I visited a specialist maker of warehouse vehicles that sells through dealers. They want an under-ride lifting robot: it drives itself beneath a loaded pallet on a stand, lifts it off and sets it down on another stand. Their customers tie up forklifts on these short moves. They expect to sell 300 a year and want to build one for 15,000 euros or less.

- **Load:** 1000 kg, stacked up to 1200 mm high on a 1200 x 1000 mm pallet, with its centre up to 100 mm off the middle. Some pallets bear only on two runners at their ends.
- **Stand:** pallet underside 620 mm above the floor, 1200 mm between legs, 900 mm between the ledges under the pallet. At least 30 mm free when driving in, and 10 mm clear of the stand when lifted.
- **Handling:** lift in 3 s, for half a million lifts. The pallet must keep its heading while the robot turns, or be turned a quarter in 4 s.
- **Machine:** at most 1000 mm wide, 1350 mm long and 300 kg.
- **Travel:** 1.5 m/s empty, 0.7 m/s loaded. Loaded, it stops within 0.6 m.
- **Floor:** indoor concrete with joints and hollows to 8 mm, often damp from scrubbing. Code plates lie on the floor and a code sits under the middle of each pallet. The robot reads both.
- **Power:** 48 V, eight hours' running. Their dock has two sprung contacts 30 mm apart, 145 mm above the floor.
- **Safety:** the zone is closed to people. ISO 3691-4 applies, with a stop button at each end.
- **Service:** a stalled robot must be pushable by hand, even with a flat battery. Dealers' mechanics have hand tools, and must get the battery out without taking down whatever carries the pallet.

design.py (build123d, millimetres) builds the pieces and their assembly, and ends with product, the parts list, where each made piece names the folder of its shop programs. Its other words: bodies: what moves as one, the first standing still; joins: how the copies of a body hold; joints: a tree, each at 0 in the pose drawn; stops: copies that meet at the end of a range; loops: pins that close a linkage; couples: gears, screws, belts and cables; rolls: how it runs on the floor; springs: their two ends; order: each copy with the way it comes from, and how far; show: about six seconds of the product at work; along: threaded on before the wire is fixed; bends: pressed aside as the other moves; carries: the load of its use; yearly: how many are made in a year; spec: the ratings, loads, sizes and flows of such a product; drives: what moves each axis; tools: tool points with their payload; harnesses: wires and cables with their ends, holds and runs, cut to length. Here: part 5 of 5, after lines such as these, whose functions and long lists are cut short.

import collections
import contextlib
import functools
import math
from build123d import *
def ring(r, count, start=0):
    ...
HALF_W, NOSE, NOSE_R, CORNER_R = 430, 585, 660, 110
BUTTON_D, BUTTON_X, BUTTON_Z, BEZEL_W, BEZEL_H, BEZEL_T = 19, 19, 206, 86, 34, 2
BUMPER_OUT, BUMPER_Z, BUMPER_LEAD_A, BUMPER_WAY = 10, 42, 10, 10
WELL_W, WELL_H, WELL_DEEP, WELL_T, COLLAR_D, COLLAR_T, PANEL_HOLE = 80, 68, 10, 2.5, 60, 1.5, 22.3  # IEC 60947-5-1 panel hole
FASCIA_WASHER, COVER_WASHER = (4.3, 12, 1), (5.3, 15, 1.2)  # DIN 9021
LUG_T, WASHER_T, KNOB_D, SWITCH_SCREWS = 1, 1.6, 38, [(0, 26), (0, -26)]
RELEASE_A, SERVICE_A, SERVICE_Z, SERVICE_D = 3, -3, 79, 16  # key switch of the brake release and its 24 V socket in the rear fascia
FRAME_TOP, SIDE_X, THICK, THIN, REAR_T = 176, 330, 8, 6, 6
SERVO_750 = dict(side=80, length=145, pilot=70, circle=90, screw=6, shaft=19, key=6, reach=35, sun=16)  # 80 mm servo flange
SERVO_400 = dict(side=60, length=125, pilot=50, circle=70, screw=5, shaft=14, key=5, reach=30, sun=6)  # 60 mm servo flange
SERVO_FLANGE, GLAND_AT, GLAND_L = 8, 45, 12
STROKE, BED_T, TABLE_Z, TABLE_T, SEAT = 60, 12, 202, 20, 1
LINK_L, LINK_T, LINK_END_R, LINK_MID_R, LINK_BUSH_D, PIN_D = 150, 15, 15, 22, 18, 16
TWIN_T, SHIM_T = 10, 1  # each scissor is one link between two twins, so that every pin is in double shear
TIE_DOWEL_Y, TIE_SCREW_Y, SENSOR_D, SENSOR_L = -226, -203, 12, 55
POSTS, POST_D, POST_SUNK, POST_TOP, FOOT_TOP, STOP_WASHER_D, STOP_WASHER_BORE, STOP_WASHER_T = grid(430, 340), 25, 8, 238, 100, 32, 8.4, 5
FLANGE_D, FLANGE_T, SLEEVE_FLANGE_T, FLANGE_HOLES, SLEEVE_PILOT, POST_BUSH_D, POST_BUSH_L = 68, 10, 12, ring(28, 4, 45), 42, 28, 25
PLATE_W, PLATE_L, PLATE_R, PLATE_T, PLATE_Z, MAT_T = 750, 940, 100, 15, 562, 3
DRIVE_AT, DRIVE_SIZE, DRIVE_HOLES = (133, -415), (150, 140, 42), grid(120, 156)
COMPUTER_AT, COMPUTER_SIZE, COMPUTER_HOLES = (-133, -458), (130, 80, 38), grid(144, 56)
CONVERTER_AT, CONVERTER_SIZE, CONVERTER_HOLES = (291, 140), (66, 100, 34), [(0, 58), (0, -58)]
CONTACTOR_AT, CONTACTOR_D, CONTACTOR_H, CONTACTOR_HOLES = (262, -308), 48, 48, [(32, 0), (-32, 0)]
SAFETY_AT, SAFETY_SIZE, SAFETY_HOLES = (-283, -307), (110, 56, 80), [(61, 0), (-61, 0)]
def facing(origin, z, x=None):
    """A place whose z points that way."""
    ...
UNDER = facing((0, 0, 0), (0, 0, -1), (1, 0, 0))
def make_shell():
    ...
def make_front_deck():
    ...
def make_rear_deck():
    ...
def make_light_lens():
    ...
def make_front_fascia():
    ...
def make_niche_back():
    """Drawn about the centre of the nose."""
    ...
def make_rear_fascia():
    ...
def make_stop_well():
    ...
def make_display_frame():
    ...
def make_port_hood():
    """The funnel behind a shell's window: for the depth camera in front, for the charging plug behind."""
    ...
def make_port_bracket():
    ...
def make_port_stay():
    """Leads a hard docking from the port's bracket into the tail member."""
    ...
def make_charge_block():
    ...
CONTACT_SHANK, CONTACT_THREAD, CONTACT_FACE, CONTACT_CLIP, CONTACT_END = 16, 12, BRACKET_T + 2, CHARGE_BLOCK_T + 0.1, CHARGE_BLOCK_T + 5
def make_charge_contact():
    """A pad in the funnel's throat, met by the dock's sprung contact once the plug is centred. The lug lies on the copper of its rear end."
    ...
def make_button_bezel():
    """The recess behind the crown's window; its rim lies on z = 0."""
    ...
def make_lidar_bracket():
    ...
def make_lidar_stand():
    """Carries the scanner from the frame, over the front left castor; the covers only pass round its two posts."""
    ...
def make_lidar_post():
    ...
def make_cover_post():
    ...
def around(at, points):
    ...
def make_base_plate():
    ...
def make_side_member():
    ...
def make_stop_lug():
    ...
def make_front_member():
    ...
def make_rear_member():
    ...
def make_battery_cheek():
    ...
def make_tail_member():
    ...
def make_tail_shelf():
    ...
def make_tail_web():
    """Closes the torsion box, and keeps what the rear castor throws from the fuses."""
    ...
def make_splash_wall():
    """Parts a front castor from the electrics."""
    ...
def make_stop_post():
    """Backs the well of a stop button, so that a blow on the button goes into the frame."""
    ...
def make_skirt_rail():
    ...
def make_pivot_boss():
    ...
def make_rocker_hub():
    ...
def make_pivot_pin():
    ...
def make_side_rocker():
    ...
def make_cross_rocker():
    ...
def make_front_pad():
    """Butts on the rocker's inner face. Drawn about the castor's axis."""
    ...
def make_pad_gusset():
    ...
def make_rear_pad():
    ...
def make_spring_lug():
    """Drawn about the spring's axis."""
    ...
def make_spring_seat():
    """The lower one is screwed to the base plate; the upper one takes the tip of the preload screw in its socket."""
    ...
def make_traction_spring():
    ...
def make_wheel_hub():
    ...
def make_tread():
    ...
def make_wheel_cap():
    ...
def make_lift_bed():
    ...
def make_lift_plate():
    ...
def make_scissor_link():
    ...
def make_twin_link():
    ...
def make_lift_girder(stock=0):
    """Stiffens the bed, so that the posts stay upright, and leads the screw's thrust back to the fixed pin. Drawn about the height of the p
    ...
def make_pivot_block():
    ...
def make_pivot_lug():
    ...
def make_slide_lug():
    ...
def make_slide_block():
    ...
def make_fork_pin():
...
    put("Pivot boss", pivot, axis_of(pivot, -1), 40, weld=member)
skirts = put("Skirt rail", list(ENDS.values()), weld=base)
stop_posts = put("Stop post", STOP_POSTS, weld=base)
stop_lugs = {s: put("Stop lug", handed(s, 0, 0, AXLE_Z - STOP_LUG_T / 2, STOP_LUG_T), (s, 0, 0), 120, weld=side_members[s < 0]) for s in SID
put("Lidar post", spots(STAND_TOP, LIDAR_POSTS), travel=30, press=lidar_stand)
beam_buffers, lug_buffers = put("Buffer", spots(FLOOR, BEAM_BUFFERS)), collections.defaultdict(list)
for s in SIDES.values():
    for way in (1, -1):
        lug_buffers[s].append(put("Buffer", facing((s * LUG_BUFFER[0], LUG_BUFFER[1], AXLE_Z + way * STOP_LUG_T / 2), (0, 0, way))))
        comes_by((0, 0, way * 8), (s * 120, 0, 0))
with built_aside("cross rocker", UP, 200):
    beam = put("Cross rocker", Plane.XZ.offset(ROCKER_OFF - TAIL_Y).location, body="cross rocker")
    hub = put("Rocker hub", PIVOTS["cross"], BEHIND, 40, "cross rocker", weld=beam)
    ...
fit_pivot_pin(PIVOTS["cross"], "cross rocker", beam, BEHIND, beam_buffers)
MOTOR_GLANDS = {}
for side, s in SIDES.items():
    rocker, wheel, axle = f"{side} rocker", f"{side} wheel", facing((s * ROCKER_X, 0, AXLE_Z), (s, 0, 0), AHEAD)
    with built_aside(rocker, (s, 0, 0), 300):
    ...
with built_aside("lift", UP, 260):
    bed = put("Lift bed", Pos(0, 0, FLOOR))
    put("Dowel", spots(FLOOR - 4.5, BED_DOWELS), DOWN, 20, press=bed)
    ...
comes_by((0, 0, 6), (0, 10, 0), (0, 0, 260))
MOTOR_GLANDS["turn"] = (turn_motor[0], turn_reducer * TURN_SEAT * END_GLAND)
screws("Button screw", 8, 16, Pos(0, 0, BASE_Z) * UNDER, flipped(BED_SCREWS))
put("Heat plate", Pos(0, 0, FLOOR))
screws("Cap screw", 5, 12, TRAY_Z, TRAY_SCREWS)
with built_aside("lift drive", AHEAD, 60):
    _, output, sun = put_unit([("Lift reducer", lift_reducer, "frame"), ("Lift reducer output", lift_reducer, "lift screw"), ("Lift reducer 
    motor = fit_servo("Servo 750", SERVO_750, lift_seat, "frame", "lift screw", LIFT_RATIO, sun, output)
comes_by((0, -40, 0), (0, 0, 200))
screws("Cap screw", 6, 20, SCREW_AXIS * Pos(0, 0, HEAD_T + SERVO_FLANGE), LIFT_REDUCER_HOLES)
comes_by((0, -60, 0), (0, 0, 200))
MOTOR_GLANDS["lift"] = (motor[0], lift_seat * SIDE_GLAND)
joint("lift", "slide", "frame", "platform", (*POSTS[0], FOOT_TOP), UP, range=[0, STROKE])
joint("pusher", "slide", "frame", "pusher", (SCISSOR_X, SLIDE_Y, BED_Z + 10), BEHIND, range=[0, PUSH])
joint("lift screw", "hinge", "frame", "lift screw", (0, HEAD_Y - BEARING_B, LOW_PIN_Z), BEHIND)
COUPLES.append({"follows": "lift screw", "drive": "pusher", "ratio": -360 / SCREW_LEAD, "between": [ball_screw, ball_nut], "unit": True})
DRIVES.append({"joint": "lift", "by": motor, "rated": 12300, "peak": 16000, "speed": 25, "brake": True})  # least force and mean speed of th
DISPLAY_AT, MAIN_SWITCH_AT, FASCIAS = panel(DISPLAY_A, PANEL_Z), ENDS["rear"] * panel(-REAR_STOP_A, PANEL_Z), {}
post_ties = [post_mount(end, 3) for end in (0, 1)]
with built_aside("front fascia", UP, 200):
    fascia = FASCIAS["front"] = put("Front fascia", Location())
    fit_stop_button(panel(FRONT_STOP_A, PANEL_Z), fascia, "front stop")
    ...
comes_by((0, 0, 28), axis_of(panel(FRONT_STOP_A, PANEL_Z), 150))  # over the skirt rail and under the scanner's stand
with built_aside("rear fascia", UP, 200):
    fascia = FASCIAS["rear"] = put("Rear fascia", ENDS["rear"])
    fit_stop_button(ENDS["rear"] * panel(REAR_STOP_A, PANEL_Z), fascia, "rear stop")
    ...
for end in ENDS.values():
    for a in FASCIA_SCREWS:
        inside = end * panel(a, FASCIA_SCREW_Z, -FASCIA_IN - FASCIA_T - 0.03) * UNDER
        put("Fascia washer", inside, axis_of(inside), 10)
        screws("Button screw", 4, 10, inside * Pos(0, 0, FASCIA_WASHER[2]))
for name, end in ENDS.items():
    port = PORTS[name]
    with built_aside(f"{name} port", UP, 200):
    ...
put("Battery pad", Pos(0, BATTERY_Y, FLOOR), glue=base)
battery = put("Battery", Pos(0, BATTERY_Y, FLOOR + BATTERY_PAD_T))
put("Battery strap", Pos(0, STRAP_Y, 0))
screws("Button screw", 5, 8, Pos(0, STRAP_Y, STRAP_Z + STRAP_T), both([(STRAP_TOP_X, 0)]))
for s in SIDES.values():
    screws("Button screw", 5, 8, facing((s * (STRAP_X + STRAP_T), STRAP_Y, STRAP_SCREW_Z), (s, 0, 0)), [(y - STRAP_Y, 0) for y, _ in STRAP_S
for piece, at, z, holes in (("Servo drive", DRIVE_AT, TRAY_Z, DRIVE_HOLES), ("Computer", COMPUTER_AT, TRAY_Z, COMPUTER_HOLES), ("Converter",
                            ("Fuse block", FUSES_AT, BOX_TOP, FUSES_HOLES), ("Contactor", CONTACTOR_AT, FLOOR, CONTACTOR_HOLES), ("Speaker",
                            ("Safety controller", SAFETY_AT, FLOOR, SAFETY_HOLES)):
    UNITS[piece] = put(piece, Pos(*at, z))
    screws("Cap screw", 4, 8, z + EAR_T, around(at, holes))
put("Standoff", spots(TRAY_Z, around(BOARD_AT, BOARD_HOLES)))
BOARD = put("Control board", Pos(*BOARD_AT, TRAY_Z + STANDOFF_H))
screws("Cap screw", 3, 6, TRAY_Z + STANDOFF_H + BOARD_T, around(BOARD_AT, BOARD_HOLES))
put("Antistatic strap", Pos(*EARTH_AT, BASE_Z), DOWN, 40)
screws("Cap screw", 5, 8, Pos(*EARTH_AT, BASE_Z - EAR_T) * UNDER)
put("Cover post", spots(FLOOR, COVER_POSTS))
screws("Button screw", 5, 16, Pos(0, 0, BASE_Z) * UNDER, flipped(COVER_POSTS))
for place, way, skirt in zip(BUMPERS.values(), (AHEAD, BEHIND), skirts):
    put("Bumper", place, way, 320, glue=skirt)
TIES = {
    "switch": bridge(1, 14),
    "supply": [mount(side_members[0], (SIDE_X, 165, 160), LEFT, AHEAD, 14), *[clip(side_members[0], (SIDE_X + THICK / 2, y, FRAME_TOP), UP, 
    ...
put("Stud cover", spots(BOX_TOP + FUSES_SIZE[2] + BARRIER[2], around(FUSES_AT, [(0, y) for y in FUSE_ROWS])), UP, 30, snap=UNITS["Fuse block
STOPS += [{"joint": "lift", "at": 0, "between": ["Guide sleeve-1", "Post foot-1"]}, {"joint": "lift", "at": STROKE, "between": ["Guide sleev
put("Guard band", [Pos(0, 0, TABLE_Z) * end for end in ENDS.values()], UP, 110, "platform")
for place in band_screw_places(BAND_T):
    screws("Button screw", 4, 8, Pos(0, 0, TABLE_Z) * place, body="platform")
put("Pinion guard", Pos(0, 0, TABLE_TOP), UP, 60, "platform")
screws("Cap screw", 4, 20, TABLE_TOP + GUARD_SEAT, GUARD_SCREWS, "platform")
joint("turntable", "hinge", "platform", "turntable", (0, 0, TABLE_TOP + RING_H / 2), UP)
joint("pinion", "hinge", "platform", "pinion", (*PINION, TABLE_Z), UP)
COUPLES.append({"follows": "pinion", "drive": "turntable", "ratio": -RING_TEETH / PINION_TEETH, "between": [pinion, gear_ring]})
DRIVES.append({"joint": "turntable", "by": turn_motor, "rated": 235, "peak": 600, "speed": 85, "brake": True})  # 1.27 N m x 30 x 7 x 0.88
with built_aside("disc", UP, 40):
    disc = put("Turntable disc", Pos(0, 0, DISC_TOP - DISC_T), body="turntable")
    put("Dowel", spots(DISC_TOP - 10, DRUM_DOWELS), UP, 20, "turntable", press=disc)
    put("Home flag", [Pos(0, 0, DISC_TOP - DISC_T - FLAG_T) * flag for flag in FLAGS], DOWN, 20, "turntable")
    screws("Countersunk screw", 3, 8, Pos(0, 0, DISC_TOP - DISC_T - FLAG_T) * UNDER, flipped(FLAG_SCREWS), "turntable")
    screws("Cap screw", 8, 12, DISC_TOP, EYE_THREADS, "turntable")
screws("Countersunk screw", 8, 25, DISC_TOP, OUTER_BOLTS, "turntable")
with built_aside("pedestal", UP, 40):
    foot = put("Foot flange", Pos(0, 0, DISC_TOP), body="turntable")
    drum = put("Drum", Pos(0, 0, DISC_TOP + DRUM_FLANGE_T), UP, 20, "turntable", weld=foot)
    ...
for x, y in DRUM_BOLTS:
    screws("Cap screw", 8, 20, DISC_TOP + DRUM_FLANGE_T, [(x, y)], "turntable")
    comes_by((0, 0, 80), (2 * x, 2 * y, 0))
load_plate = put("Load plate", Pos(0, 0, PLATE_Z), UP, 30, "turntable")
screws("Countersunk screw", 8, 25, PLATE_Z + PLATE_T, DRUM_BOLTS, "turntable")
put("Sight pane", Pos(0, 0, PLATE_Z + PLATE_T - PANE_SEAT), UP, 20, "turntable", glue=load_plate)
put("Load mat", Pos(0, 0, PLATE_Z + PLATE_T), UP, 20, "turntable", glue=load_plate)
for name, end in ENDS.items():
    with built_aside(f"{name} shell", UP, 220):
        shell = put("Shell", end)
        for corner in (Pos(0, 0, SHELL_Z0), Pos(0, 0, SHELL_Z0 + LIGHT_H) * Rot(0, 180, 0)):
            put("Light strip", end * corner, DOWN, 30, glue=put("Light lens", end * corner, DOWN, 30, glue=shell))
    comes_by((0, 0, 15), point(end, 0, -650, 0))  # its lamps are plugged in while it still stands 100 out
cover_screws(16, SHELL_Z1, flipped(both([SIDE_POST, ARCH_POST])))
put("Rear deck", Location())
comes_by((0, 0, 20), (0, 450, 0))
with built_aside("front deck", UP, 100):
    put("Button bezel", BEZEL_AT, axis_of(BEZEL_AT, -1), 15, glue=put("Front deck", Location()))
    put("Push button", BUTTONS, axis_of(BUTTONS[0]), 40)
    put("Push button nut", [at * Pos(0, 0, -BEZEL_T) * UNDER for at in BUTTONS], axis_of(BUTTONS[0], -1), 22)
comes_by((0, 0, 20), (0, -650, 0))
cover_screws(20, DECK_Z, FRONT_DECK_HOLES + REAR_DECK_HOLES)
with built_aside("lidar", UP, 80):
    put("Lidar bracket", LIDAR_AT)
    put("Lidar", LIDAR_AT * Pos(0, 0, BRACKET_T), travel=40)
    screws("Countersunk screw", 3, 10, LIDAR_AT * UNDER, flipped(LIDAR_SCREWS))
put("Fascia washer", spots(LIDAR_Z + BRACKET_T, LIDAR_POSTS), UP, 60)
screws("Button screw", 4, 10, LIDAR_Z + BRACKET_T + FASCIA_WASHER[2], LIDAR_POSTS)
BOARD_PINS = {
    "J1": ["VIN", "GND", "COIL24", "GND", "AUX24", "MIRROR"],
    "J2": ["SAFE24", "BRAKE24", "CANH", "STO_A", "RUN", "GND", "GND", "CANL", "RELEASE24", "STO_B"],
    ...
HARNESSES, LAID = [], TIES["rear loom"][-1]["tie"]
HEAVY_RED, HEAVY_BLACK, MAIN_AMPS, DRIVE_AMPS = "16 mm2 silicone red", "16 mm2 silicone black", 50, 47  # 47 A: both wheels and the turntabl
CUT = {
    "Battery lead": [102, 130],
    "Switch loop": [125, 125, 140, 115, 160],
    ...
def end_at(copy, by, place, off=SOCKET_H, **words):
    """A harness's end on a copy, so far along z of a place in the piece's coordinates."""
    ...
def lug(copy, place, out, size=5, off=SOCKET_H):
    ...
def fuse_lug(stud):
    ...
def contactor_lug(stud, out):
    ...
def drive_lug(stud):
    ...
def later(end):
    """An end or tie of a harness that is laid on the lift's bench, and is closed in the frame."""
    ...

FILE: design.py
def on_board(ref):
    return {"board": BOARD, "ref": ref}


def harness(name, ends, *runs, after=LAID, **contents):
    """A run lists ends, ties and points in turn; a last word that names no end is its cover."""
    holds, listed, lengths = {}, [], iter(CUT.get(name, ()))
    for run in runs:
        cover = {"cover": run[-1]} if isinstance(run[-1], str) and run[-1] not in ends else {}
        via = []
        for k, stop in enumerate(run[:len(run) - len(cover)], 1 + len(cover)):
            if isinstance(stop, dict):
                holds[stop["tie"].lower()] = stop
                stop = stop["tie"].lower()
            via += [stop, next(lengths, 0)] if isinstance(stop, str) and k < len(run) else [stop]
        listed.append({"via": via, **cover})
    HARNESSES.append({"name": name, "after": after, "ends": ends, "holds": holds, "runs": listed, **contents})


def from_board(ref, size, *far_ends):
    """A wire from each pin of a board's socket in turn: (far end, colour, amps)."""
    return [[net, f"board.{pin}", to, f"{size} {colour}", amps] for pin, (net, (to, colour, amps)) in enumerate(zip(BOARD_PINS[ref], far_ends), 1)]


harness("Battery lead", {"battery": end_at(battery, "SB50", BATTERY_SOCKETS["output"]), "fuse": fuse_lug("battery"), "minus": fuse_lug("battery minus")},
        ["battery", (272, 270, 138), "fuse"], ["battery", (292, 262, 140), "minus"],
        wires=[["BAT+", "battery.1", "fuse.1", HEAVY_RED, MAIN_AMPS], ["0V", "battery.2", "minus.1", HEAVY_BLACK, MAIN_AMPS]])
slant, (web, horn) = {stud: tuple((Vector(UP) + Plane(MAIN_SWITCH_AT).x_dir * s).normalized()) for stud, s in (("in", 1), ("out", -1))}, TIES["switch"]
harness("Switch loop", {"fuse": fuse_lug("main"), "switched": fuse_lug("switched"), **{stud: lug("Main switch-1", Pos(*at, -SWITCH_DEEP) * UNDER, slant[stud]) for stud, at in SWITCH_STUDS.items()}},
        ["fuse", (264, 290, 138), (261, 312, 168), web], ["switched", (247, 290, 138), (251, 312, 168), web], [web, horn],
        [horn, (230, 505, 162), (244, 500, 132), "out"], [horn, (198, 508, 169), (172, 512, 153), "in"],
        wires=[["FUSED", "fuse.1", "in.1", HEAVY_RED, MAIN_AMPS], ["+48V", "out.1", "switched.1", HEAVY_RED, MAIN_AMPS]])
harness("Charge lead", {"battery": end_at(battery, "XT90", BATTERY_SOCKETS["charge"]), **{pole: lug(f"Charge contact-{k}", UNDER, out, 6, CONTACT_END) for pole, k, out in (("plus", 1, LEFT), ("minus", 2, RIGHT))}},
        ["battery", (-48, 496, 145), "plus"], ["battery", (48, 496, 145), "minus"],
        wires=[["CHARGE+", "battery.1", "plus.1", "6 mm2 silicone red", 30], ["CHARGE-", "battery.2", "minus.1", "6 mm2 silicone black", 30]])
first, *lane, last = TIES["supply"]
harness("Drive supply", {"fuse": fuse_lug("drive"), "minus": fuse_lug("drive minus"), "contactor": contactor_lug("in", RIGHT), "drive": drive_lug("minus")},
        ["fuse", (262, 208, 115), (305, 185, 145), first], ["minus", (305, 205, 120), first], [first, (320, 85, 185), *lane, last],
        [last, (332, -300, 160), (324, -308, 108), "contactor"], [last, (300, -308, 182), (200, -312, 150), (168, -310, 108), "drive"],
        wires=[["+48V", "fuse.1", "contactor.1", HEAVY_RED, DRIVE_AMPS], ["0V", "minus.1", "drive.1", HEAVY_BLACK, DRIVE_AMPS]])
harness("Drive link", {"contactor": contactor_lug("out", LEFT), "drive": drive_lug("plus")}, ["contactor", "drive"], wires=[["DRIVE+", "contactor.1", "drive.1", HEAVY_RED, DRIVE_AMPS]])
sill, *lane, over, a, b, c = TIES["logic"]
harness("Logic supply", {"fuse": fuse_lug("logic"), "minus": fuse_lug("logic minus"), "contactor": end_at("Contactor-1", "lead", facing((-CONTACTOR_D / 2, 0, 25), LEFT), 0),
                         "converter": end_at("Converter-1", "Mini-Fit 2x2", Pos(*CONVERTER_SOCKET, CONVERTER_SIZE[2])), "board": on_board("J1")},
        ["fuse", sill], ["minus", sill], [sill, (285, 135, 112), "converter", "braid"], ["converter", (300, 98, 140), *lane, over, (270, -292, 178), a, b, c, (-78, -305, 130), "board", "braid"],
        ["contactor", TIES["contactor"], (112, -284, 85), (112, -288, 145), b, "braid"],
        wires=[["LOGIC48", "fuse.1", "converter.1", "AWG18 orange", 3.5], ["0V", "minus.1", "converter.2", "AWG18 black", 3.5],
               *from_board("J1", "AWG18", ("converter.3", "red", 5), ("converter.4", "blue", 5), ("contactor.1", "violet", 0.25), ("contactor.2", "blue", 0.25), ("contactor.3", "red", 0.01), ("contactor.4", "white", 0.01))])

a, b, *lane = LIFT_TIES["turn"]
MOTOR_WAYS = {"right wheel": [(268, -160, 95), *TIES["right wheel"]], "left wheel": [(-278, -160, 112), (-262, -245, 165), *TIES["left wheel"]], "lift": [],
              "turn": [(-110, 174, 145), (-155, 173, 100), (-110, 172, 56), a, b, (128, 170, 56), (151, 138, 64), *lane, later(TIES["turn"])]}
for name, way in MOTOR_WAYS.items():
    (motor, gland), socket = MOTOR_GLANDS[name], Pos(*MOTOR_SOCKETS[name], DRIVE_SIZE[2])
    (x, y), last, top = around(DRIVE_AT, [MOTOR_SOCKETS[name]])[0], way[-1] if way else "motor", 170 if name == "left wheel" else 135
    size, amps = ("1.5 mm2", 11) if name == "turn" else ("2.5 mm2", 20)
    leads = {str(pin): point(gland, *at, GLAND_L) for pin, at in enumerate(ring(3.5, 5) + ring(1, 4), 1)}
    harness(f"{name.capitalize()} motor", {"motor": {"on": motor, "by": "lead", "at": point(gland, 0, 0, GLAND_L), "out": axis_of(gland), "pins": leads},
                                           "power": later(end_at("Servo drive-1", "Mega-Fit 2x2", socket, keyed="by its length and a label")),
                                           "encoder": later(end_at("Servo drive-1", "Micro-Fit 2x4", socket * Pos(0, -ENCODER_AHEAD), keyed="by its length and a label"))},
            *[["motor", *way, "braid"]] * bool(way), *[[last, (x + 8 * k, y + 40 - 12 * k, top + 6 * k) if way else (x / 2, y + 8 - 12 * k, 178), plug, "braid"] for k, plug in enumerate(("power", "encoder"))],
            after=lift_done if name == "turn" else LAID,
            wires=[[f"{name} {net}", f"motor.{pin}", f"power.{pin}" if pin < 4 else f"encoder.{pin + 1}", kind, load] for pin, (net, kind, load) in enumerate(
                (("U", f"{size} silicone brown", amps), ("V", f"{size} silicone black", amps), ("W", f"{size} silicone grey", amps), ("brake+", "AWG20 silicone red", 0.45), ("brake-", "AWG20 silicone blue", 0.45)), 1)],
            cables=[{"kind": "4x0.14 screened robot cable", "d": 4.2, "from": "motor", "to": "encoder",
                     "cores": [[f"{name} encoder {net}", str(pin + 5), str(pin), colour, 0.1] for pin, (net, colour) in enumerate((("5V", "red"), ("0V", "black"), ("A", "green"), ("B", "yellow")), 1)]}])

harness("Drive control", {"board": on_board("J2"), "drive": end_at("Servo drive-1", "Micro-Fit 2x5", Pos(*CONTROL_SOCKET, DRIVE_SIZE[2]))}, ["board", (-62, -320, 130), TIES["control"], (62, -320, 138), "drive", "twisted"],
        wires=from_board("J2", "AWG20", *[(f"drive.{pin}", *wire) for pin, wire in enumerate(
            (("red", 0.3), ("violet", 1.8), ("yellow", 0.05), ("orange", 0.02), ("white", 0.01), ("blue", 0.3), ("blue", 1.8), ("green", 0.05), ("grey", 0.9), ("brown", 0.02)), 1)]))
SAFETY_WIRES = {"SAFE24": ("red", 2.4), "AUX24": ("red", 0.13), "GND": ("blue", 0.4), "BRAKE24": ("violet", 1.8), "COIL24": ("violet", 0.25), "RELEASE24": ("grey", 0.9)}
safety_port = lambda name, by: end_at("Safety controller-1", by, Pos(*SAFETY_SOCKETS[name], SAFETY_SIZE[2]))
harness("Safety lead", {"board": on_board("J10"), "controller": safety_port("stops", "Micro-Fit 2x12")}, ["board", (-110, -330, 140), TIES["safety"], (-266, -292, 180), "controller", "braid"],
        wires=from_board("J10", "AWG20", *[(f"controller.{pin}", *SAFETY_WIRES.get(net, ("white", 0.02))) for pin, net in enumerate(BOARD_PINS["J10"], 1)]))
SCANNER_WIRES = [("AUX24", "red", 0.13), ("GND", "blue", 0.13), ("CLEAR_A", "orange", 0.01), ("CLEAR_B", "brown", 0.01), *[(f"FIELD_{k}", "white", 0.01) for k in range(1, 5)]]
harness("Scanner lead", {"controller": safety_port("scanner", "Micro-Fit 2x4"), "scanner": end_at("Lidar-1", "JST GH 8", UNDER * Pos(0, -6), 0)},
        ["controller", (-262, -342, 156), (-205, -385, 142), (-192, -420, 138), TIES["scanner"][0], (-255, -424, 152), (-284, -438, 156), "scanner", "sleeve"],
        wires=[[net, f"controller.{pin}", f"scanner.{pin}", f"AWG26 {colour}", amps] for pin, (net, colour, amps) in enumerate(SCANNER_WIRES, 1)])
SPEED_CORES = zip([f"{side} wheel encoder {net}" for side in SIDES for net in ("A", "B", "0V")], ("green", "yellow", "brown", "grey", "pink", "white"))
harness("Speed lead", {"drive": end_at("Servo drive-1", "Micro-Fit 2x3", Pos(*SPEED_SOCKET, DRIVE_SIZE[2])), "controller": safety_port("speed", "Micro-Fit 2x3")},
        ["drive", (62, -352, 145), *TIES["speed"], (-205, -312, 182), "controller"],
        cables=[{"kind": "6x0.14 screened twisted-pair cable", "d": 5, "from": "drive", "to": "controller", "cores": [[net, str(pin), str(pin), colour, 0.02] for pin, (net, colour) in enumerate(SPEED_CORES, 1)]}])
usb_port = lambda name, by="USB-A": end_at("Computer-1", by, Pos(*COMPUTER_SOCKETS[name], COMPUTER_SIZE[2]), keyed="any port serves")
harness("Computer link", {"board": on_board("J3"), "computer": usb_port("link", "Micro-Fit 2x2")}, ["board", (-113, -415, 108), "computer", "twisted"],
        wires=from_board("J3", "AWG20", ("computer.1", "red", 1.4), ("computer.2", "yellow", 0.05), ("computer.3", "blue", 1.4), ("computer.4", "green", 0.05)))
USB_WAYS = {
    "lidar": (end_at("Lidar-1", "USB-C", UNDER * Pos(0, 4), 0), [(-278, -452, 147), (-262, -434, 149), TIES["scanner"][1], (-185, -452, 142)]),
    "depth camera": (end_at("Depth camera-1", "USB-C", DEPTH_SOCKET, 0), [(-105, -500, 140)]),
    "floor camera": (end_at("Code camera-1", "lead", CAMERA_LEAD, 0), [(0, 70, 102), (-20, 110, 70), *LIFT_TIES["floor camera"], later(TIES["floor camera"]), (-141, -405, 135)]),
    "load camera": (end_at("Code camera-2", "lead", CAMERA_LEAD, 0), [(0, 85, 140), (-20, 128, 85), *LIFT_TIES["load camera"], later(TIES["load camera"]), (-165, -405, 135)]),
}
for name, (unit, way) in USB_WAYS.items():
    harness(f"{name.capitalize()} cable", {"unit": unit, "computer": later(usb_port(name))}, ["unit", *way, "computer"], after=lift_done if name in LIFT_TIES else LAID,
            cables=[{"kind": "USB cable", "d": 4, "from": "unit", "to": "computer", "amps": 0.5}])


def end_of_body(number):
    """Ends and wires that both looms have: stop button, bumper and two lamps."""
    terminals = lambda s: facing((0, s * (EMERGENCY_STOP_BLOCK_L / 2 - 2), 8 - EMERGENCY_STOP_DEEP), (0, s, 0))
    ends = {**{name: end_at(f"Emergency stop contacts-{number}", "ferrule", terminals(s), 0, pitch=EMERGENCY_STOP_BLOCK_W) for name, s in (("stop in", 1), ("stop out", -1))},
            "bumper": end_at(f"Bumper-{number}", "JST SM 2", BUMPER_LEAD, 0), **{f"lamp {k}": end_at(f"Light strip-{2 * number - 2 + k}", "JST PH 2", STRIP_SOCKET) for k in (1, 2)}}
    return ends, [("stop in.1", "orange", 0.03), ("stop in.2", "brown", 0.03), ("stop out.1", "orange", 0.03), ("stop out.2", "brown", 0.03), ("bumper.1", "white", 0.01), ("bumper.2", "blue", 0.01),
                  ("lamp 1.1", "red", 0.1), ("lamp 1.2", "grey", 0.1), ("lamp 2.1", "red", 0.1), ("lamp 2.2", "grey", 0.1)]


def lamp_loop(side, end):
    """The slack that lets a shell stand 100 out with its lamps plugged in."""
    return [(side * x, end * y, z) for x, y, z in ((372, 440, 60), (390, 405, 48), (378, 388, 58), (380, 402, 70))]


(ends, wires), fork, (a, b, c, *left) = end_of_body(1), TIES["front loom"], nose_ties
harness("Front loom", {"board": on_board("J4"), **ends}, ["board", (-84, -415, 90), fork], [fork, (-105, -520, 58), "bumper"], [fork, (-110, -512, 50), (-150, -520, 42), *left, *lamp_loop(-1, -1), "lamp 2"],
        [fork, (-86, -540, 75), a, b], [b, (165, -510, 100), (215, -488, 138), "stop in"], [b, (165, -512, 65), (215, -488, 55), "stop out"], [b, (165, -535, 55), post_ties[0], c, *lamp_loop(1, -1), "lamp 1"],
        wires=from_board("J4", "AWG24", *wires))
(ends, wires), (*lane, lintel, web, horn, fork), (right, left) = end_of_body(2), TIES["rear loom"], (tail_ties[:4], tail_ties[4:])
harness("Rear loom", {"board": on_board("J5"), **ends, "speaker": end_at("Speaker-1", "lead", facing((0, -32, 20), AHEAD), 0), "battery": end_at(battery, "Micro-Fit 2x1", BATTERY_SOCKETS["CAN"]),
                      "release": end_at("Release switch-1", "JST XH 4", UNDER, KEY_SWITCH_DEEP), "service": end_at("Service socket-1", "JST PA 2", UNDER, SERVICE_DEEP)},
        ["board", (-215, -342, 175), (-290, -325, 200), *lane, lintel, "braid"], [lintel, (-278, 248, 116), "speaker"], [lintel, (-265, 268, 141), "battery", "twisted"],
        [lintel, (-264, 305, 160), web, horn, (-224, 503, 145), (-216, 494, 78), fork, "braid"],
        [fork, (-104, 515, 50), "bumper"], [fork, (-112, 503, 85), (-160, 503, 132), "stop in"], [fork, (-112, 503, 55), (-160, 503, 52), "stop out"],
        [fork, (-110, 508, 46), (-160, 516, 45), post_ties[1], *left, *lamp_loop(-1, 1), "lamp 1"],
        [fork, (-75, 500, 48), service_tie], [service_tie, (-8, 520, 52), (-30, 518, 70), "release"], [service_tie, (26, 518, 55), "service"], [service_tie, (85, 515, 45), *right, *lamp_loop(1, 1), "lamp 2"],
        wires=from_board("J5", "AWG24", *wires, ("speaker.1", "red", 0.13), ("speaker.2", "black", 0.13), ("battery.1", "yellow", 0.05), ("battery.2", "green", 0.05),
                         *[(f"release.{pin}", colour, 0.01) for pin, colour in enumerate(("orange", "violet", "brown", "grey"), 1)], ("service.1", "red", 1.5), ("service.2", "blue", 1.5)))
harness("Display lead", {"board": on_board("J6"), "display": end_at("Display-1", "JST XH 4", DISPLAY_SOCKET)}, ["board", (-200, -410, 88), (-202, -470, 96), "display", "twisted"],
        wires=from_board("J6", "AWG24", ("display.1", "red", 0.3), ("display.2", "blue", 0.3), ("display.3", "white", 0.01), ("display.4", "green", 0.01)))
# Tied at the nose, the buttons' leads let the front deck stand 300 forward, where a hand reaches their plugs from below.
harness("Button lead", {"board": on_board("J7"), **{name: end_at(f"Push button-{k}", "JST PH 2", UNDER, BUTTON_DEEP, keyed="by the wires' colours") for k, name in enumerate(("start", "reset"), 1)}},
        ["board", (-58, -420, 95), (-55, -510, 112), button_tie, "sleeve"], [button_tie, (22, -498, 150), (62, -420, 160), (45, -345, 185), "start"], [button_tie, (12, -505, 140), (-62, -430, 160), (-45, -345, 185), "reset"],
        wires=from_board("J7", "AWG24", ("start.1", "green", 0.01), ("start.2", "blue", 0.01), ("reset.1", "white", 0.01), ("reset.2", "blue", 0.01)))


def sensor_cable(name, ref, first):
    return {"kind": "3x0.14 robot cable", "d": 3, "from": name, "to": "board", "cores": [[BOARD_PINS[ref][first + k], str(k + 1), str(first + k + 1), colour, 0.02] for k, colour in enumerate(("brown", "blue", "black"))]}


harness("Lift switches", {"board": on_board("J8"), **{name: end_at(f"Proximity switch-{k}", "lead", UNDER, 0) for k, name in enumerate(("low", "high"), 1)}},
        ["low", (-178, -180, 90), TIES["lift switches"]], ["high", (-186, -140, 79), TIES["lift switches"]], [TIES["lift switches"], (-183, -305, 82), "board"], cables=[sensor_cable("low", "J8", 0), sensor_cable("high", "J8", 3)])
harness("Home switch", {"board": later(on_board("J9")), "home": end_at(home_switch, "lead", UNDER, 0)}, ["home", (68, -190, 170), (45, -172, 185), home_tie, (-85, -160, 175), (-128, -195, 132), (-130, -225, 128), later(TIES["home"]), (-142, -310, 110), "board"],
        after=lift_done, cables=[sensor_cable("home", "J9", 0)])
for name, way in {"ball nut": [(120, -168, 143), (168, -192, 160)], "slewing ring": [(130, -35, 180)]}.items():
    harness(f"{name.capitalize()} grease hose", {"nipple": end_at(FEEDS[name], "fitting", ELBOW_MOUTH, 0), "bearing": end_at(GREASED[name], "fitting", ELBOW_MOUTH, 0)}, ["bearing", *way, "nipple"],
            after=lift_done if name == "ball nut" else FEEDS[name], cables=[{"kind": "PA hose 4x2", "d": 4, "from": "nipple", "to": "bearing"}])


def copies(piece, part):
    return [place * part for place in PLACES[piece]]


def from_the_frame_out(body="frame"):
    return [j for first in JOINTS if first["on"] == body for j in (first, *from_the_frame_out(first["moves"]))]


if __name__ == "__main__":
    assembly = Compound(children=[
        *copies("Base plate", make_base_plate()),  # Base plate
        *copies("Side member", make_side_member()),  # Side member
        *copies("Front member", make_front_member()),  # Front member
        *copies("Rear member", make_rear_member()),  # Rear member
        *copies("Battery cheek", make_battery_cheek()),  # Battery cheek
        *copies("Tail member", make_tail_member()),  # Tail member
        *copies("Tail web", make_tail_web()),  # Tail web
        *copies("Tail shelf", make_tail_shelf()),  # Tail shelf
        *copies("Splash wall", make_splash_wall()),  # Splash wall
        *copies("Lidar stand", make_lidar_stand()),  # Lidar stand
        *copies("Lidar post", make_lidar_post()),  # Lidar post
        *copies("Pivot boss", make_pivot_boss()),  # Pivot boss
        *copies("Skirt rail", make_skirt_rail()),  # Skirt rail
        *copies("Stop post", make_stop_post()),  # Stop post
        *copies("Stop lug", make_stop_lug()),  # Stop lug
        *copies("Cross rocker", make_cross_rocker()),  # Cross rocker
        *copies("Rocker hub", make_rocker_hub()),  # Rocker hub
        *copies("Rear pad", make_rear_pad()),  # Rear pad
        *copies("Pivot pin", make_pivot_pin()),  # Pivot pin

        *copies("Side rocker", make_side_rocker()),  # Side rocker
        *copies("Front pad", make_front_pad()),  # Front pad
        *copies("Pad gusset", make_pad_gusset()),  # Pad gusset
        *copies("Spring lug", make_spring_lug()),  # Spring lug
        *copies("Spring seat", make_spring_seat()),  # Spring seat
        *copies("Traction spring", make_traction_spring()),  # Traction spring
        *copies("Wheel hub", make_wheel_hub()),  # Wheel hub
        *copies("Tread", make_tread()),  # Tread
        *copies("Wheel cap", make_wheel_cap()),  # Wheel cap
        *copies("Lift bed", make_lift_bed()),  # Lift bed
        *copies("Slide block", make_slide_block()),  # Slide block
        *copies("Pivot block", make_pivot_block()),  # Pivot block
        *copies("Pusher", make_pusher()),  # Pusher
        *copies("Cross head", make_cross_head()),  # Cross head
        *copies("Bearing retainer", make_bearing_retainer()),  # Bearing retainer
        *copies("Scissor link", make_scissor_link()),  # Scissor link
        *copies("Twin link", make_twin_link()),  # Twin link
        *copies("Pivot lug", make_pivot_lug()),  # Pivot lug
        *copies("Slide lug", make_slide_lug()),  # Slide lug
        *copies("Cross pin", make_cross_pin()),  # Cross pin
        *copies("Fork pin", make_fork_pin()),  # Fork pin
        *copies("Lift girder", make_lift_girder()),  # Lift girder
        *copies("Anchor pin", make_anchor_pin()),  # Anchor pin
        *copies("Post foot", make_post_foot()),  # Post foot
        *copies("Guide post", make_guide_post()),  # Guide post
        *copies("Camera bracket", make_camera_bracket()),  # Camera bracket
        *copies("Heat plate", make_heat_plate()),  # Heat plate
        *copies("Front fascia", make_front_fascia()),  # Front fascia
        *copies("Stop well", make_stop_well()),  # Stop well
        *copies("Display frame", make_display_frame()),  # Display frame
        *copies("Niche back", make_niche_back()),  # Niche back
        *copies("Rear fascia", make_rear_fascia()),  # Rear fascia
        *copies("Port bracket", make_port_bracket()),  # Port bracket
        *copies("Port hood", make_port_hood()),  # Port hood
        *copies("Port stay", make_port_stay()),  # Port stay
        *copies("Charge block", make_charge_block()),  # Charge block
        *copies("Charge contact", make_charge_contact()),  # Charge contact
        *copies("Control board", make_control_board()),  # Control board
        *copies("Battery pad", make_battery_pad()),  # Battery pad
        *copies("Battery strap", make_battery_strap()),  # Battery strap
        *copies("Cover post", make_cover_post()),  # Cover post
        *copies("Lift plate", make_lift_plate()),  # Lift plate
        *copies("Guide sleeve", make_guide_sleeve()),  # Guide sleeve
        *copies("Pinion", make_pinion()),  # Pinion
        *copies("Stop washer", make_stop_washer()),  # Stop washer
        *copies("Guard band", make_guard_band()),  # Guard band
        *copies("Pinion guard", make_pinion_guard()),  # Pinion guard
        *copies("Turntable disc", make_turntable_disc()),  # Turntable disc
        *copies("Home flag", make_home_flag()),  # Home flag
        *copies("Foot flange", make_foot_flange()),  # Foot flange
        *copies("Drum", make_drum()),  # Drum
        *copies("Head flange", make_head_flange()),  # Head flange
        *copies("Gusset", make_gusset()),  # Gusset
        *copies("Load plate", make_load_plate()),  # Load plate
        *copies("Load mat", make_load_mat()),  # Load mat
        *copies("Sight pane", make_sight_pane()),  # Sight pane
        *copies("Shell", make_shell()),  # Shell
        *copies("Light lens", make_light_lens()),  # Light lens
        *copies("Rear deck", make_rear_deck()),  # Rear deck
        *copies("Front deck", make_front_deck()),  # Front deck
        *copies("Button bezel", make_button_bezel()),  # Button bezel
        *copies("Lidar bracket", make_lidar_bracket()),  # Lidar bracket
        *copies("Buffer", make_buffer()),  # Buffer
        *copies("Pivot bush", make_pivot_bush()),  # Pivot bush
        *copies("Castor plate", make_castor_plate()),  # Castor plate
        *copies("Castor fork", make_castor_fork()),  # Castor fork
        *copies("Castor wheels", make_castor_wheels()),  # Castor wheels
        *copies("Pivot washer", make_sleeve(17, 30, 3)),  # Pivot washer
        *copies("Pivot nut", make_nut(16, 24, 14.8, 4.8)),  # Pivot nut
        *copies("Wheel reducer", make_wheel_reducer()),  # Wheel reducer
        *copies("Wheel reducer output", make_wheel_reducer_output()),  # Wheel reducer output
        *copies("Wheel reducer input", make_reducer_input(SERVO_750)),  # Wheel reducer input
        *copies("Servo 750", make_servo(SERVO_750, SIDE_GLAND)),  # Servo 750
        *copies("Servo 750 rotor", make_servo_rotor(SERVO_750)),  # Servo 750 rotor
        *copies("Dowel", make_dowel(8, 16)),  # Dowel
        *copies("Rail", make_rail()),  # Rail
        *copies("Carriage", make_carriage()),  # Carriage
        *copies("Ball screw", make_ball_screw()),  # Ball screw
        *copies("Ball nut", make_ball_nut()),  # Ball nut
        *copies("Hose elbow", make_hose_elbow()),  # Hose elbow
        *copies("Grease nipple", make_grease_nipple()),  # Grease nipple
        *copies("Thrust bearing outer ring", make_thrust_outer_ring()),  # Thrust bearing outer ring
        *copies("Thrust bearing inner ring", make_thrust_inner_ring()),  # Thrust bearing inner ring
        *copies("Tie dowel", make_dowel(PIN_D, 30)),  # Tie dowel
        *copies("Bearing nut", make_bearing_nut()),  # Bearing nut
        *copies("Screw key", make_key(SCREW_KEY_L)),  # Screw key
        *copies("Link bush", make_sleeve(PIN_D, LINK_BUSH_D, LINK_T)),  # Link bush
        *copies("Twin bush", make_sleeve(PIN_D, LINK_BUSH_D, TWIN_T)),  # Twin bush
        *copies("Link shim", make_sleeve(PIN_D + 0.1, 22, 0.95)),  # Link shim
        *copies("Circlip", make_circlip()),  # Circlip
        *copies("Proximity switch", make_dowel(SENSOR_D, SENSOR_L)),  # Proximity switch
        *copies("Sensor nut", make_nut(SENSOR_D, 18, 6)),  # Sensor nut
        *copies("Code camera", make_code_camera()),  # Code camera
        *copies("Camera nut", make_nut(4, 7, 3.2, 1.8)),  # Camera nut
        *copies("Lift reducer", make_lift_reducer()),  # Lift reducer
        *copies("Lift reducer output", make_lift_reducer_output()),  # Lift reducer output
        *copies("Lift reducer input", make_reducer_input(SERVO_750)),  # Lift reducer input
        *copies("Stop collar", make_sleeve(PANEL_HOLE, COLLAR_D, COLLAR_T)),  # Stop collar
        *copies("Emergency stop body", make_emergency_stop_body()),  # Emergency stop body
        *copies("Emergency stop head", make_emergency_stop_head()),  # Emergency stop head
        *copies("Emergency stop nut", make_emergency_stop_nut()),  # Emergency stop nut
        *copies("Emergency stop contacts", make_emergency_stop_contacts()),  # Emergency stop contacts
        *copies("Display", make_display()),  # Display
        *copies("Main switch", make_main_switch()),  # Main switch
        *copies("Main switch knob", make_main_switch_knob()),  # Main switch knob
        *copies("Fascia washer", make_sleeve(*FASCIA_WASHER)),  # Fascia washer
        *copies("Depth camera", make_depth_camera()),  # Depth camera
        *copies("Contact washer", make_sleeve(6.4, 12, WASHER_T)),  # Contact washer
        *copies("Servo drive", make_servo_drive()),  # Servo drive
        *copies("Computer", make_computer()),  # Computer
        *copies("Converter", make_converter()),  # Converter
        *copies("Fuse block", make_fuse_block()),  # Fuse block
        *copies("Stud cover", make_stud_cover()),  # Stud cover
        *copies("Contactor", make_contactor()),  # Contactor
        *copies("Safety controller", make_safety_controller()),  # Safety controller
        *copies("Service socket", make_service_socket()),  # Service socket
        *copies("Service socket nut", make_nut(SERVICE_D, 19, 3)),  # Service socket nut
        *copies("Release switch", make_key_switch()),  # Release switch
        *copies("Release switch nut", make_nut(BUTTON_D, 22, 3)),  # Release switch nut
        *copies("Speaker", make_sounder()),  # Speaker
        *copies("Standoff", make_standoff()),  # Standoff
        *copies("Antistatic strap", make_antistatic_strap()),  # Antistatic strap
        *copies("Battery", make_battery()),  # Battery
        *copies("Bumper", make_bumper()),  # Bumper
        *copies("Tie mount", make_tie_mount()),  # Tie mount
        *copies("Wide edge clip", make_edge_clip(THICK)),  # Wide edge clip
        *copies("Edge clip", make_edge_clip(THIN)),  # Edge clip

        *copies("Post bush", make_sleeve(POST_D + 0.05, POST_BUSH_D, POST_BUSH_L)),  # Post bush
        *copies("Turn reducer", make_turn_reducer()),  # Turn reducer
        *copies("Turn reducer output", make_turn_reducer_output()),  # Turn reducer output
        *copies("Turn reducer input", make_reducer_input(SERVO_400)),  # Turn reducer input
        *copies("Servo 400", make_servo(SERVO_400, END_GLAND)),  # Servo 400
        *copies("Servo 400 rotor", make_servo_rotor(SERVO_400)),  # Servo 400 rotor
        *copies("Pinion key", make_pinion_key()),  # Pinion key
        *copies("Slewing inner ring", make_slewing_inner_ring()),  # Slewing inner ring
        *copies("Slewing gear ring", make_slewing_gear_ring()),  # Slewing gear ring
        *copies("Light strip", make_light_strip()),  # Light strip
        *copies("Cover washer", make_sleeve(*COVER_WASHER)),  # Cover washer
        *copies("Push button", make_push_button()),  # Push button
        *copies("Push button nut", make_nut(BUTTON_D, 22, 3)),  # Push button nut
        *copies("Lidar", make_lidar()),  # Lidar
        *copies("Cap screw M8x25", make_cap_screw(8, 25)),  # Cap screw M8x25
        *copies("Cap screw M6x20", make_cap_screw(6, 20)),  # Cap screw M6x20
        *copies("Countersunk screw M3x10", make_countersunk_screw(3, 10)),  # Countersunk screw M3x10
        *copies("Cap screw M4x16", make_cap_screw(4, 16)),  # Cap screw M4x16
        *copies("Cap screw M4x40", make_cap_screw(4, 40)),  # Cap screw M4x40
        *copies("Button screw M8x25", make_button_screw(8, 25)),  # Button screw M8x25
        *copies("Cap screw M8x50", make_cap_screw(8, 50)),  # Cap screw M8x50
        *copies("Countersunk screw M8x25", make_countersunk_screw(8, 25)),  # Countersunk screw M8x25
        *copies("Button screw M6x20", make_button_screw(6, 20)),  # Button screw M6x20
        *copies("Cap screw M5x12", make_cap_screw(5, 12)),  # Cap screw M5x12
        *copies("Button screw M8x16", make_button_screw(8, 16)),  # Button screw M8x16
        *copies("Tapping screw 2.9x9.5", make_tapping_screw(2.9, 9.5)),  # Tapping screw 2.9x9.5
        *copies("Button screw M4x10", make_button_screw(4, 10)),  # Button screw M4x10
        *copies("Tapping screw 2.9x13", make_tapping_screw(2.9, 13)),  # Tapping screw 2.9x13
        *copies("Cap screw M5x8", make_cap_screw(5, 8)),  # Cap screw M5x8
        *copies("Tapping screw 2.9x22", make_tapping_screw(2.9, 22)),  # Tapping screw 2.9x22
        *copies("Cap screw M6x12", make_cap_screw(6, 12)),  # Cap screw M6x12
        *copies("Cap screw M4x8", make_cap_screw(4, 8)),  # Cap screw M4x8
        *copies("Cap screw M3x6", make_cap_screw(3, 6)),  # Cap screw M3x6
        *copies("Button screw M5x8", make_button_screw(5, 8)),  # Button screw M5x8
        *copies("Button screw M5x16", make_button_screw(5, 16)),  # Button screw M5x16
        *copies("Cap screw M4x20", make_cap_screw(4, 20)),  # Cap screw M4x20
        *copies("Cap screw M8x35", make_cap_screw(8, 35)),  # Cap screw M8x35
        *copies("Button screw M6x30", make_button_screw(6, 30)),  # Button screw M6x30
        *copies("Cap screw M4x10", make_cap_screw(4, 10)),  # Cap screw M4x10
        *copies("Cap screw M5x20", make_cap_screw(5, 20)),  # Cap screw M5x20
        *copies("Countersunk screw M5x30", make_countersunk_screw(5, 30)),  # Countersunk screw M5x30
        *copies("Button screw M8x20", make_button_screw(8, 20)),  # Button screw M8x20
        *copies("Button screw M4x8", make_button_screw(4, 8)),  # Button screw M4x8
        *copies("Countersunk screw M3x8", make_countersunk_screw(3, 8)),  # Countersunk screw M3x8
        *copies("Cap screw M8x12", make_cap_screw(8, 12)),  # Cap screw M8x12
        *copies("Cap screw M8x20", make_cap_screw(8, 20)),  # Cap screw M8x20
        *copies("Button screw M5x20", make_button_screw(5, 20)),  # Button screw M5x20
    ])

PAYLOAD_KG = 1000
product = {
    "name": "Under-ride lifting robot with pallet pedestal",
    "yearly": 300,
    "pieces": PIECES,
    "bodies": BODIES,
    "joins": JOINS,
    "joints": from_the_frame_out(),
    "stops": STOPS,
    "springs": SPRINGS,
    "bends": BENDS,
    "loops": LOOPS,
    "couples": sorted(COUPLES, key=lambda couple: couple["follows"].endswith("rotor")),
    "drives": DRIVES,
    "rolls": {"along": AHEAD, "wheels": ROLLERS},
    "tools": [{"on": load_plate, "at": (0, 0, PLATE_Z + PLATE_T + MAT_T), "payload_kg": PAYLOAD_KG}],
    "carries": [{"on": [load_plate], "newtons": 9.81 * PAYLOAD_KG}],
    "harnesses": HARNESSES,
    "order": STEPS[0],
    "show": [
        {"move": {"roll": 600}, "seconds": 1.5},
        {"move": {"lift": STROKE}, "seconds": 2.5},
        {"move": {"turntable": 90}, "seconds": 1.5},
        {"move": {"roll": 1200}, "seconds": 1.5},
        {"move": {"lift": 0}, "seconds": 2.5},
    ],
    "spec": {"size": [2 * (HALF_W + BUMPER_OUT), 2 * (NOSE + BUMPER_OUT), PLATE_Z + PLATE_T + MAT_T], "grams": 293000, "volts": 48, "run_hours": 8},
}
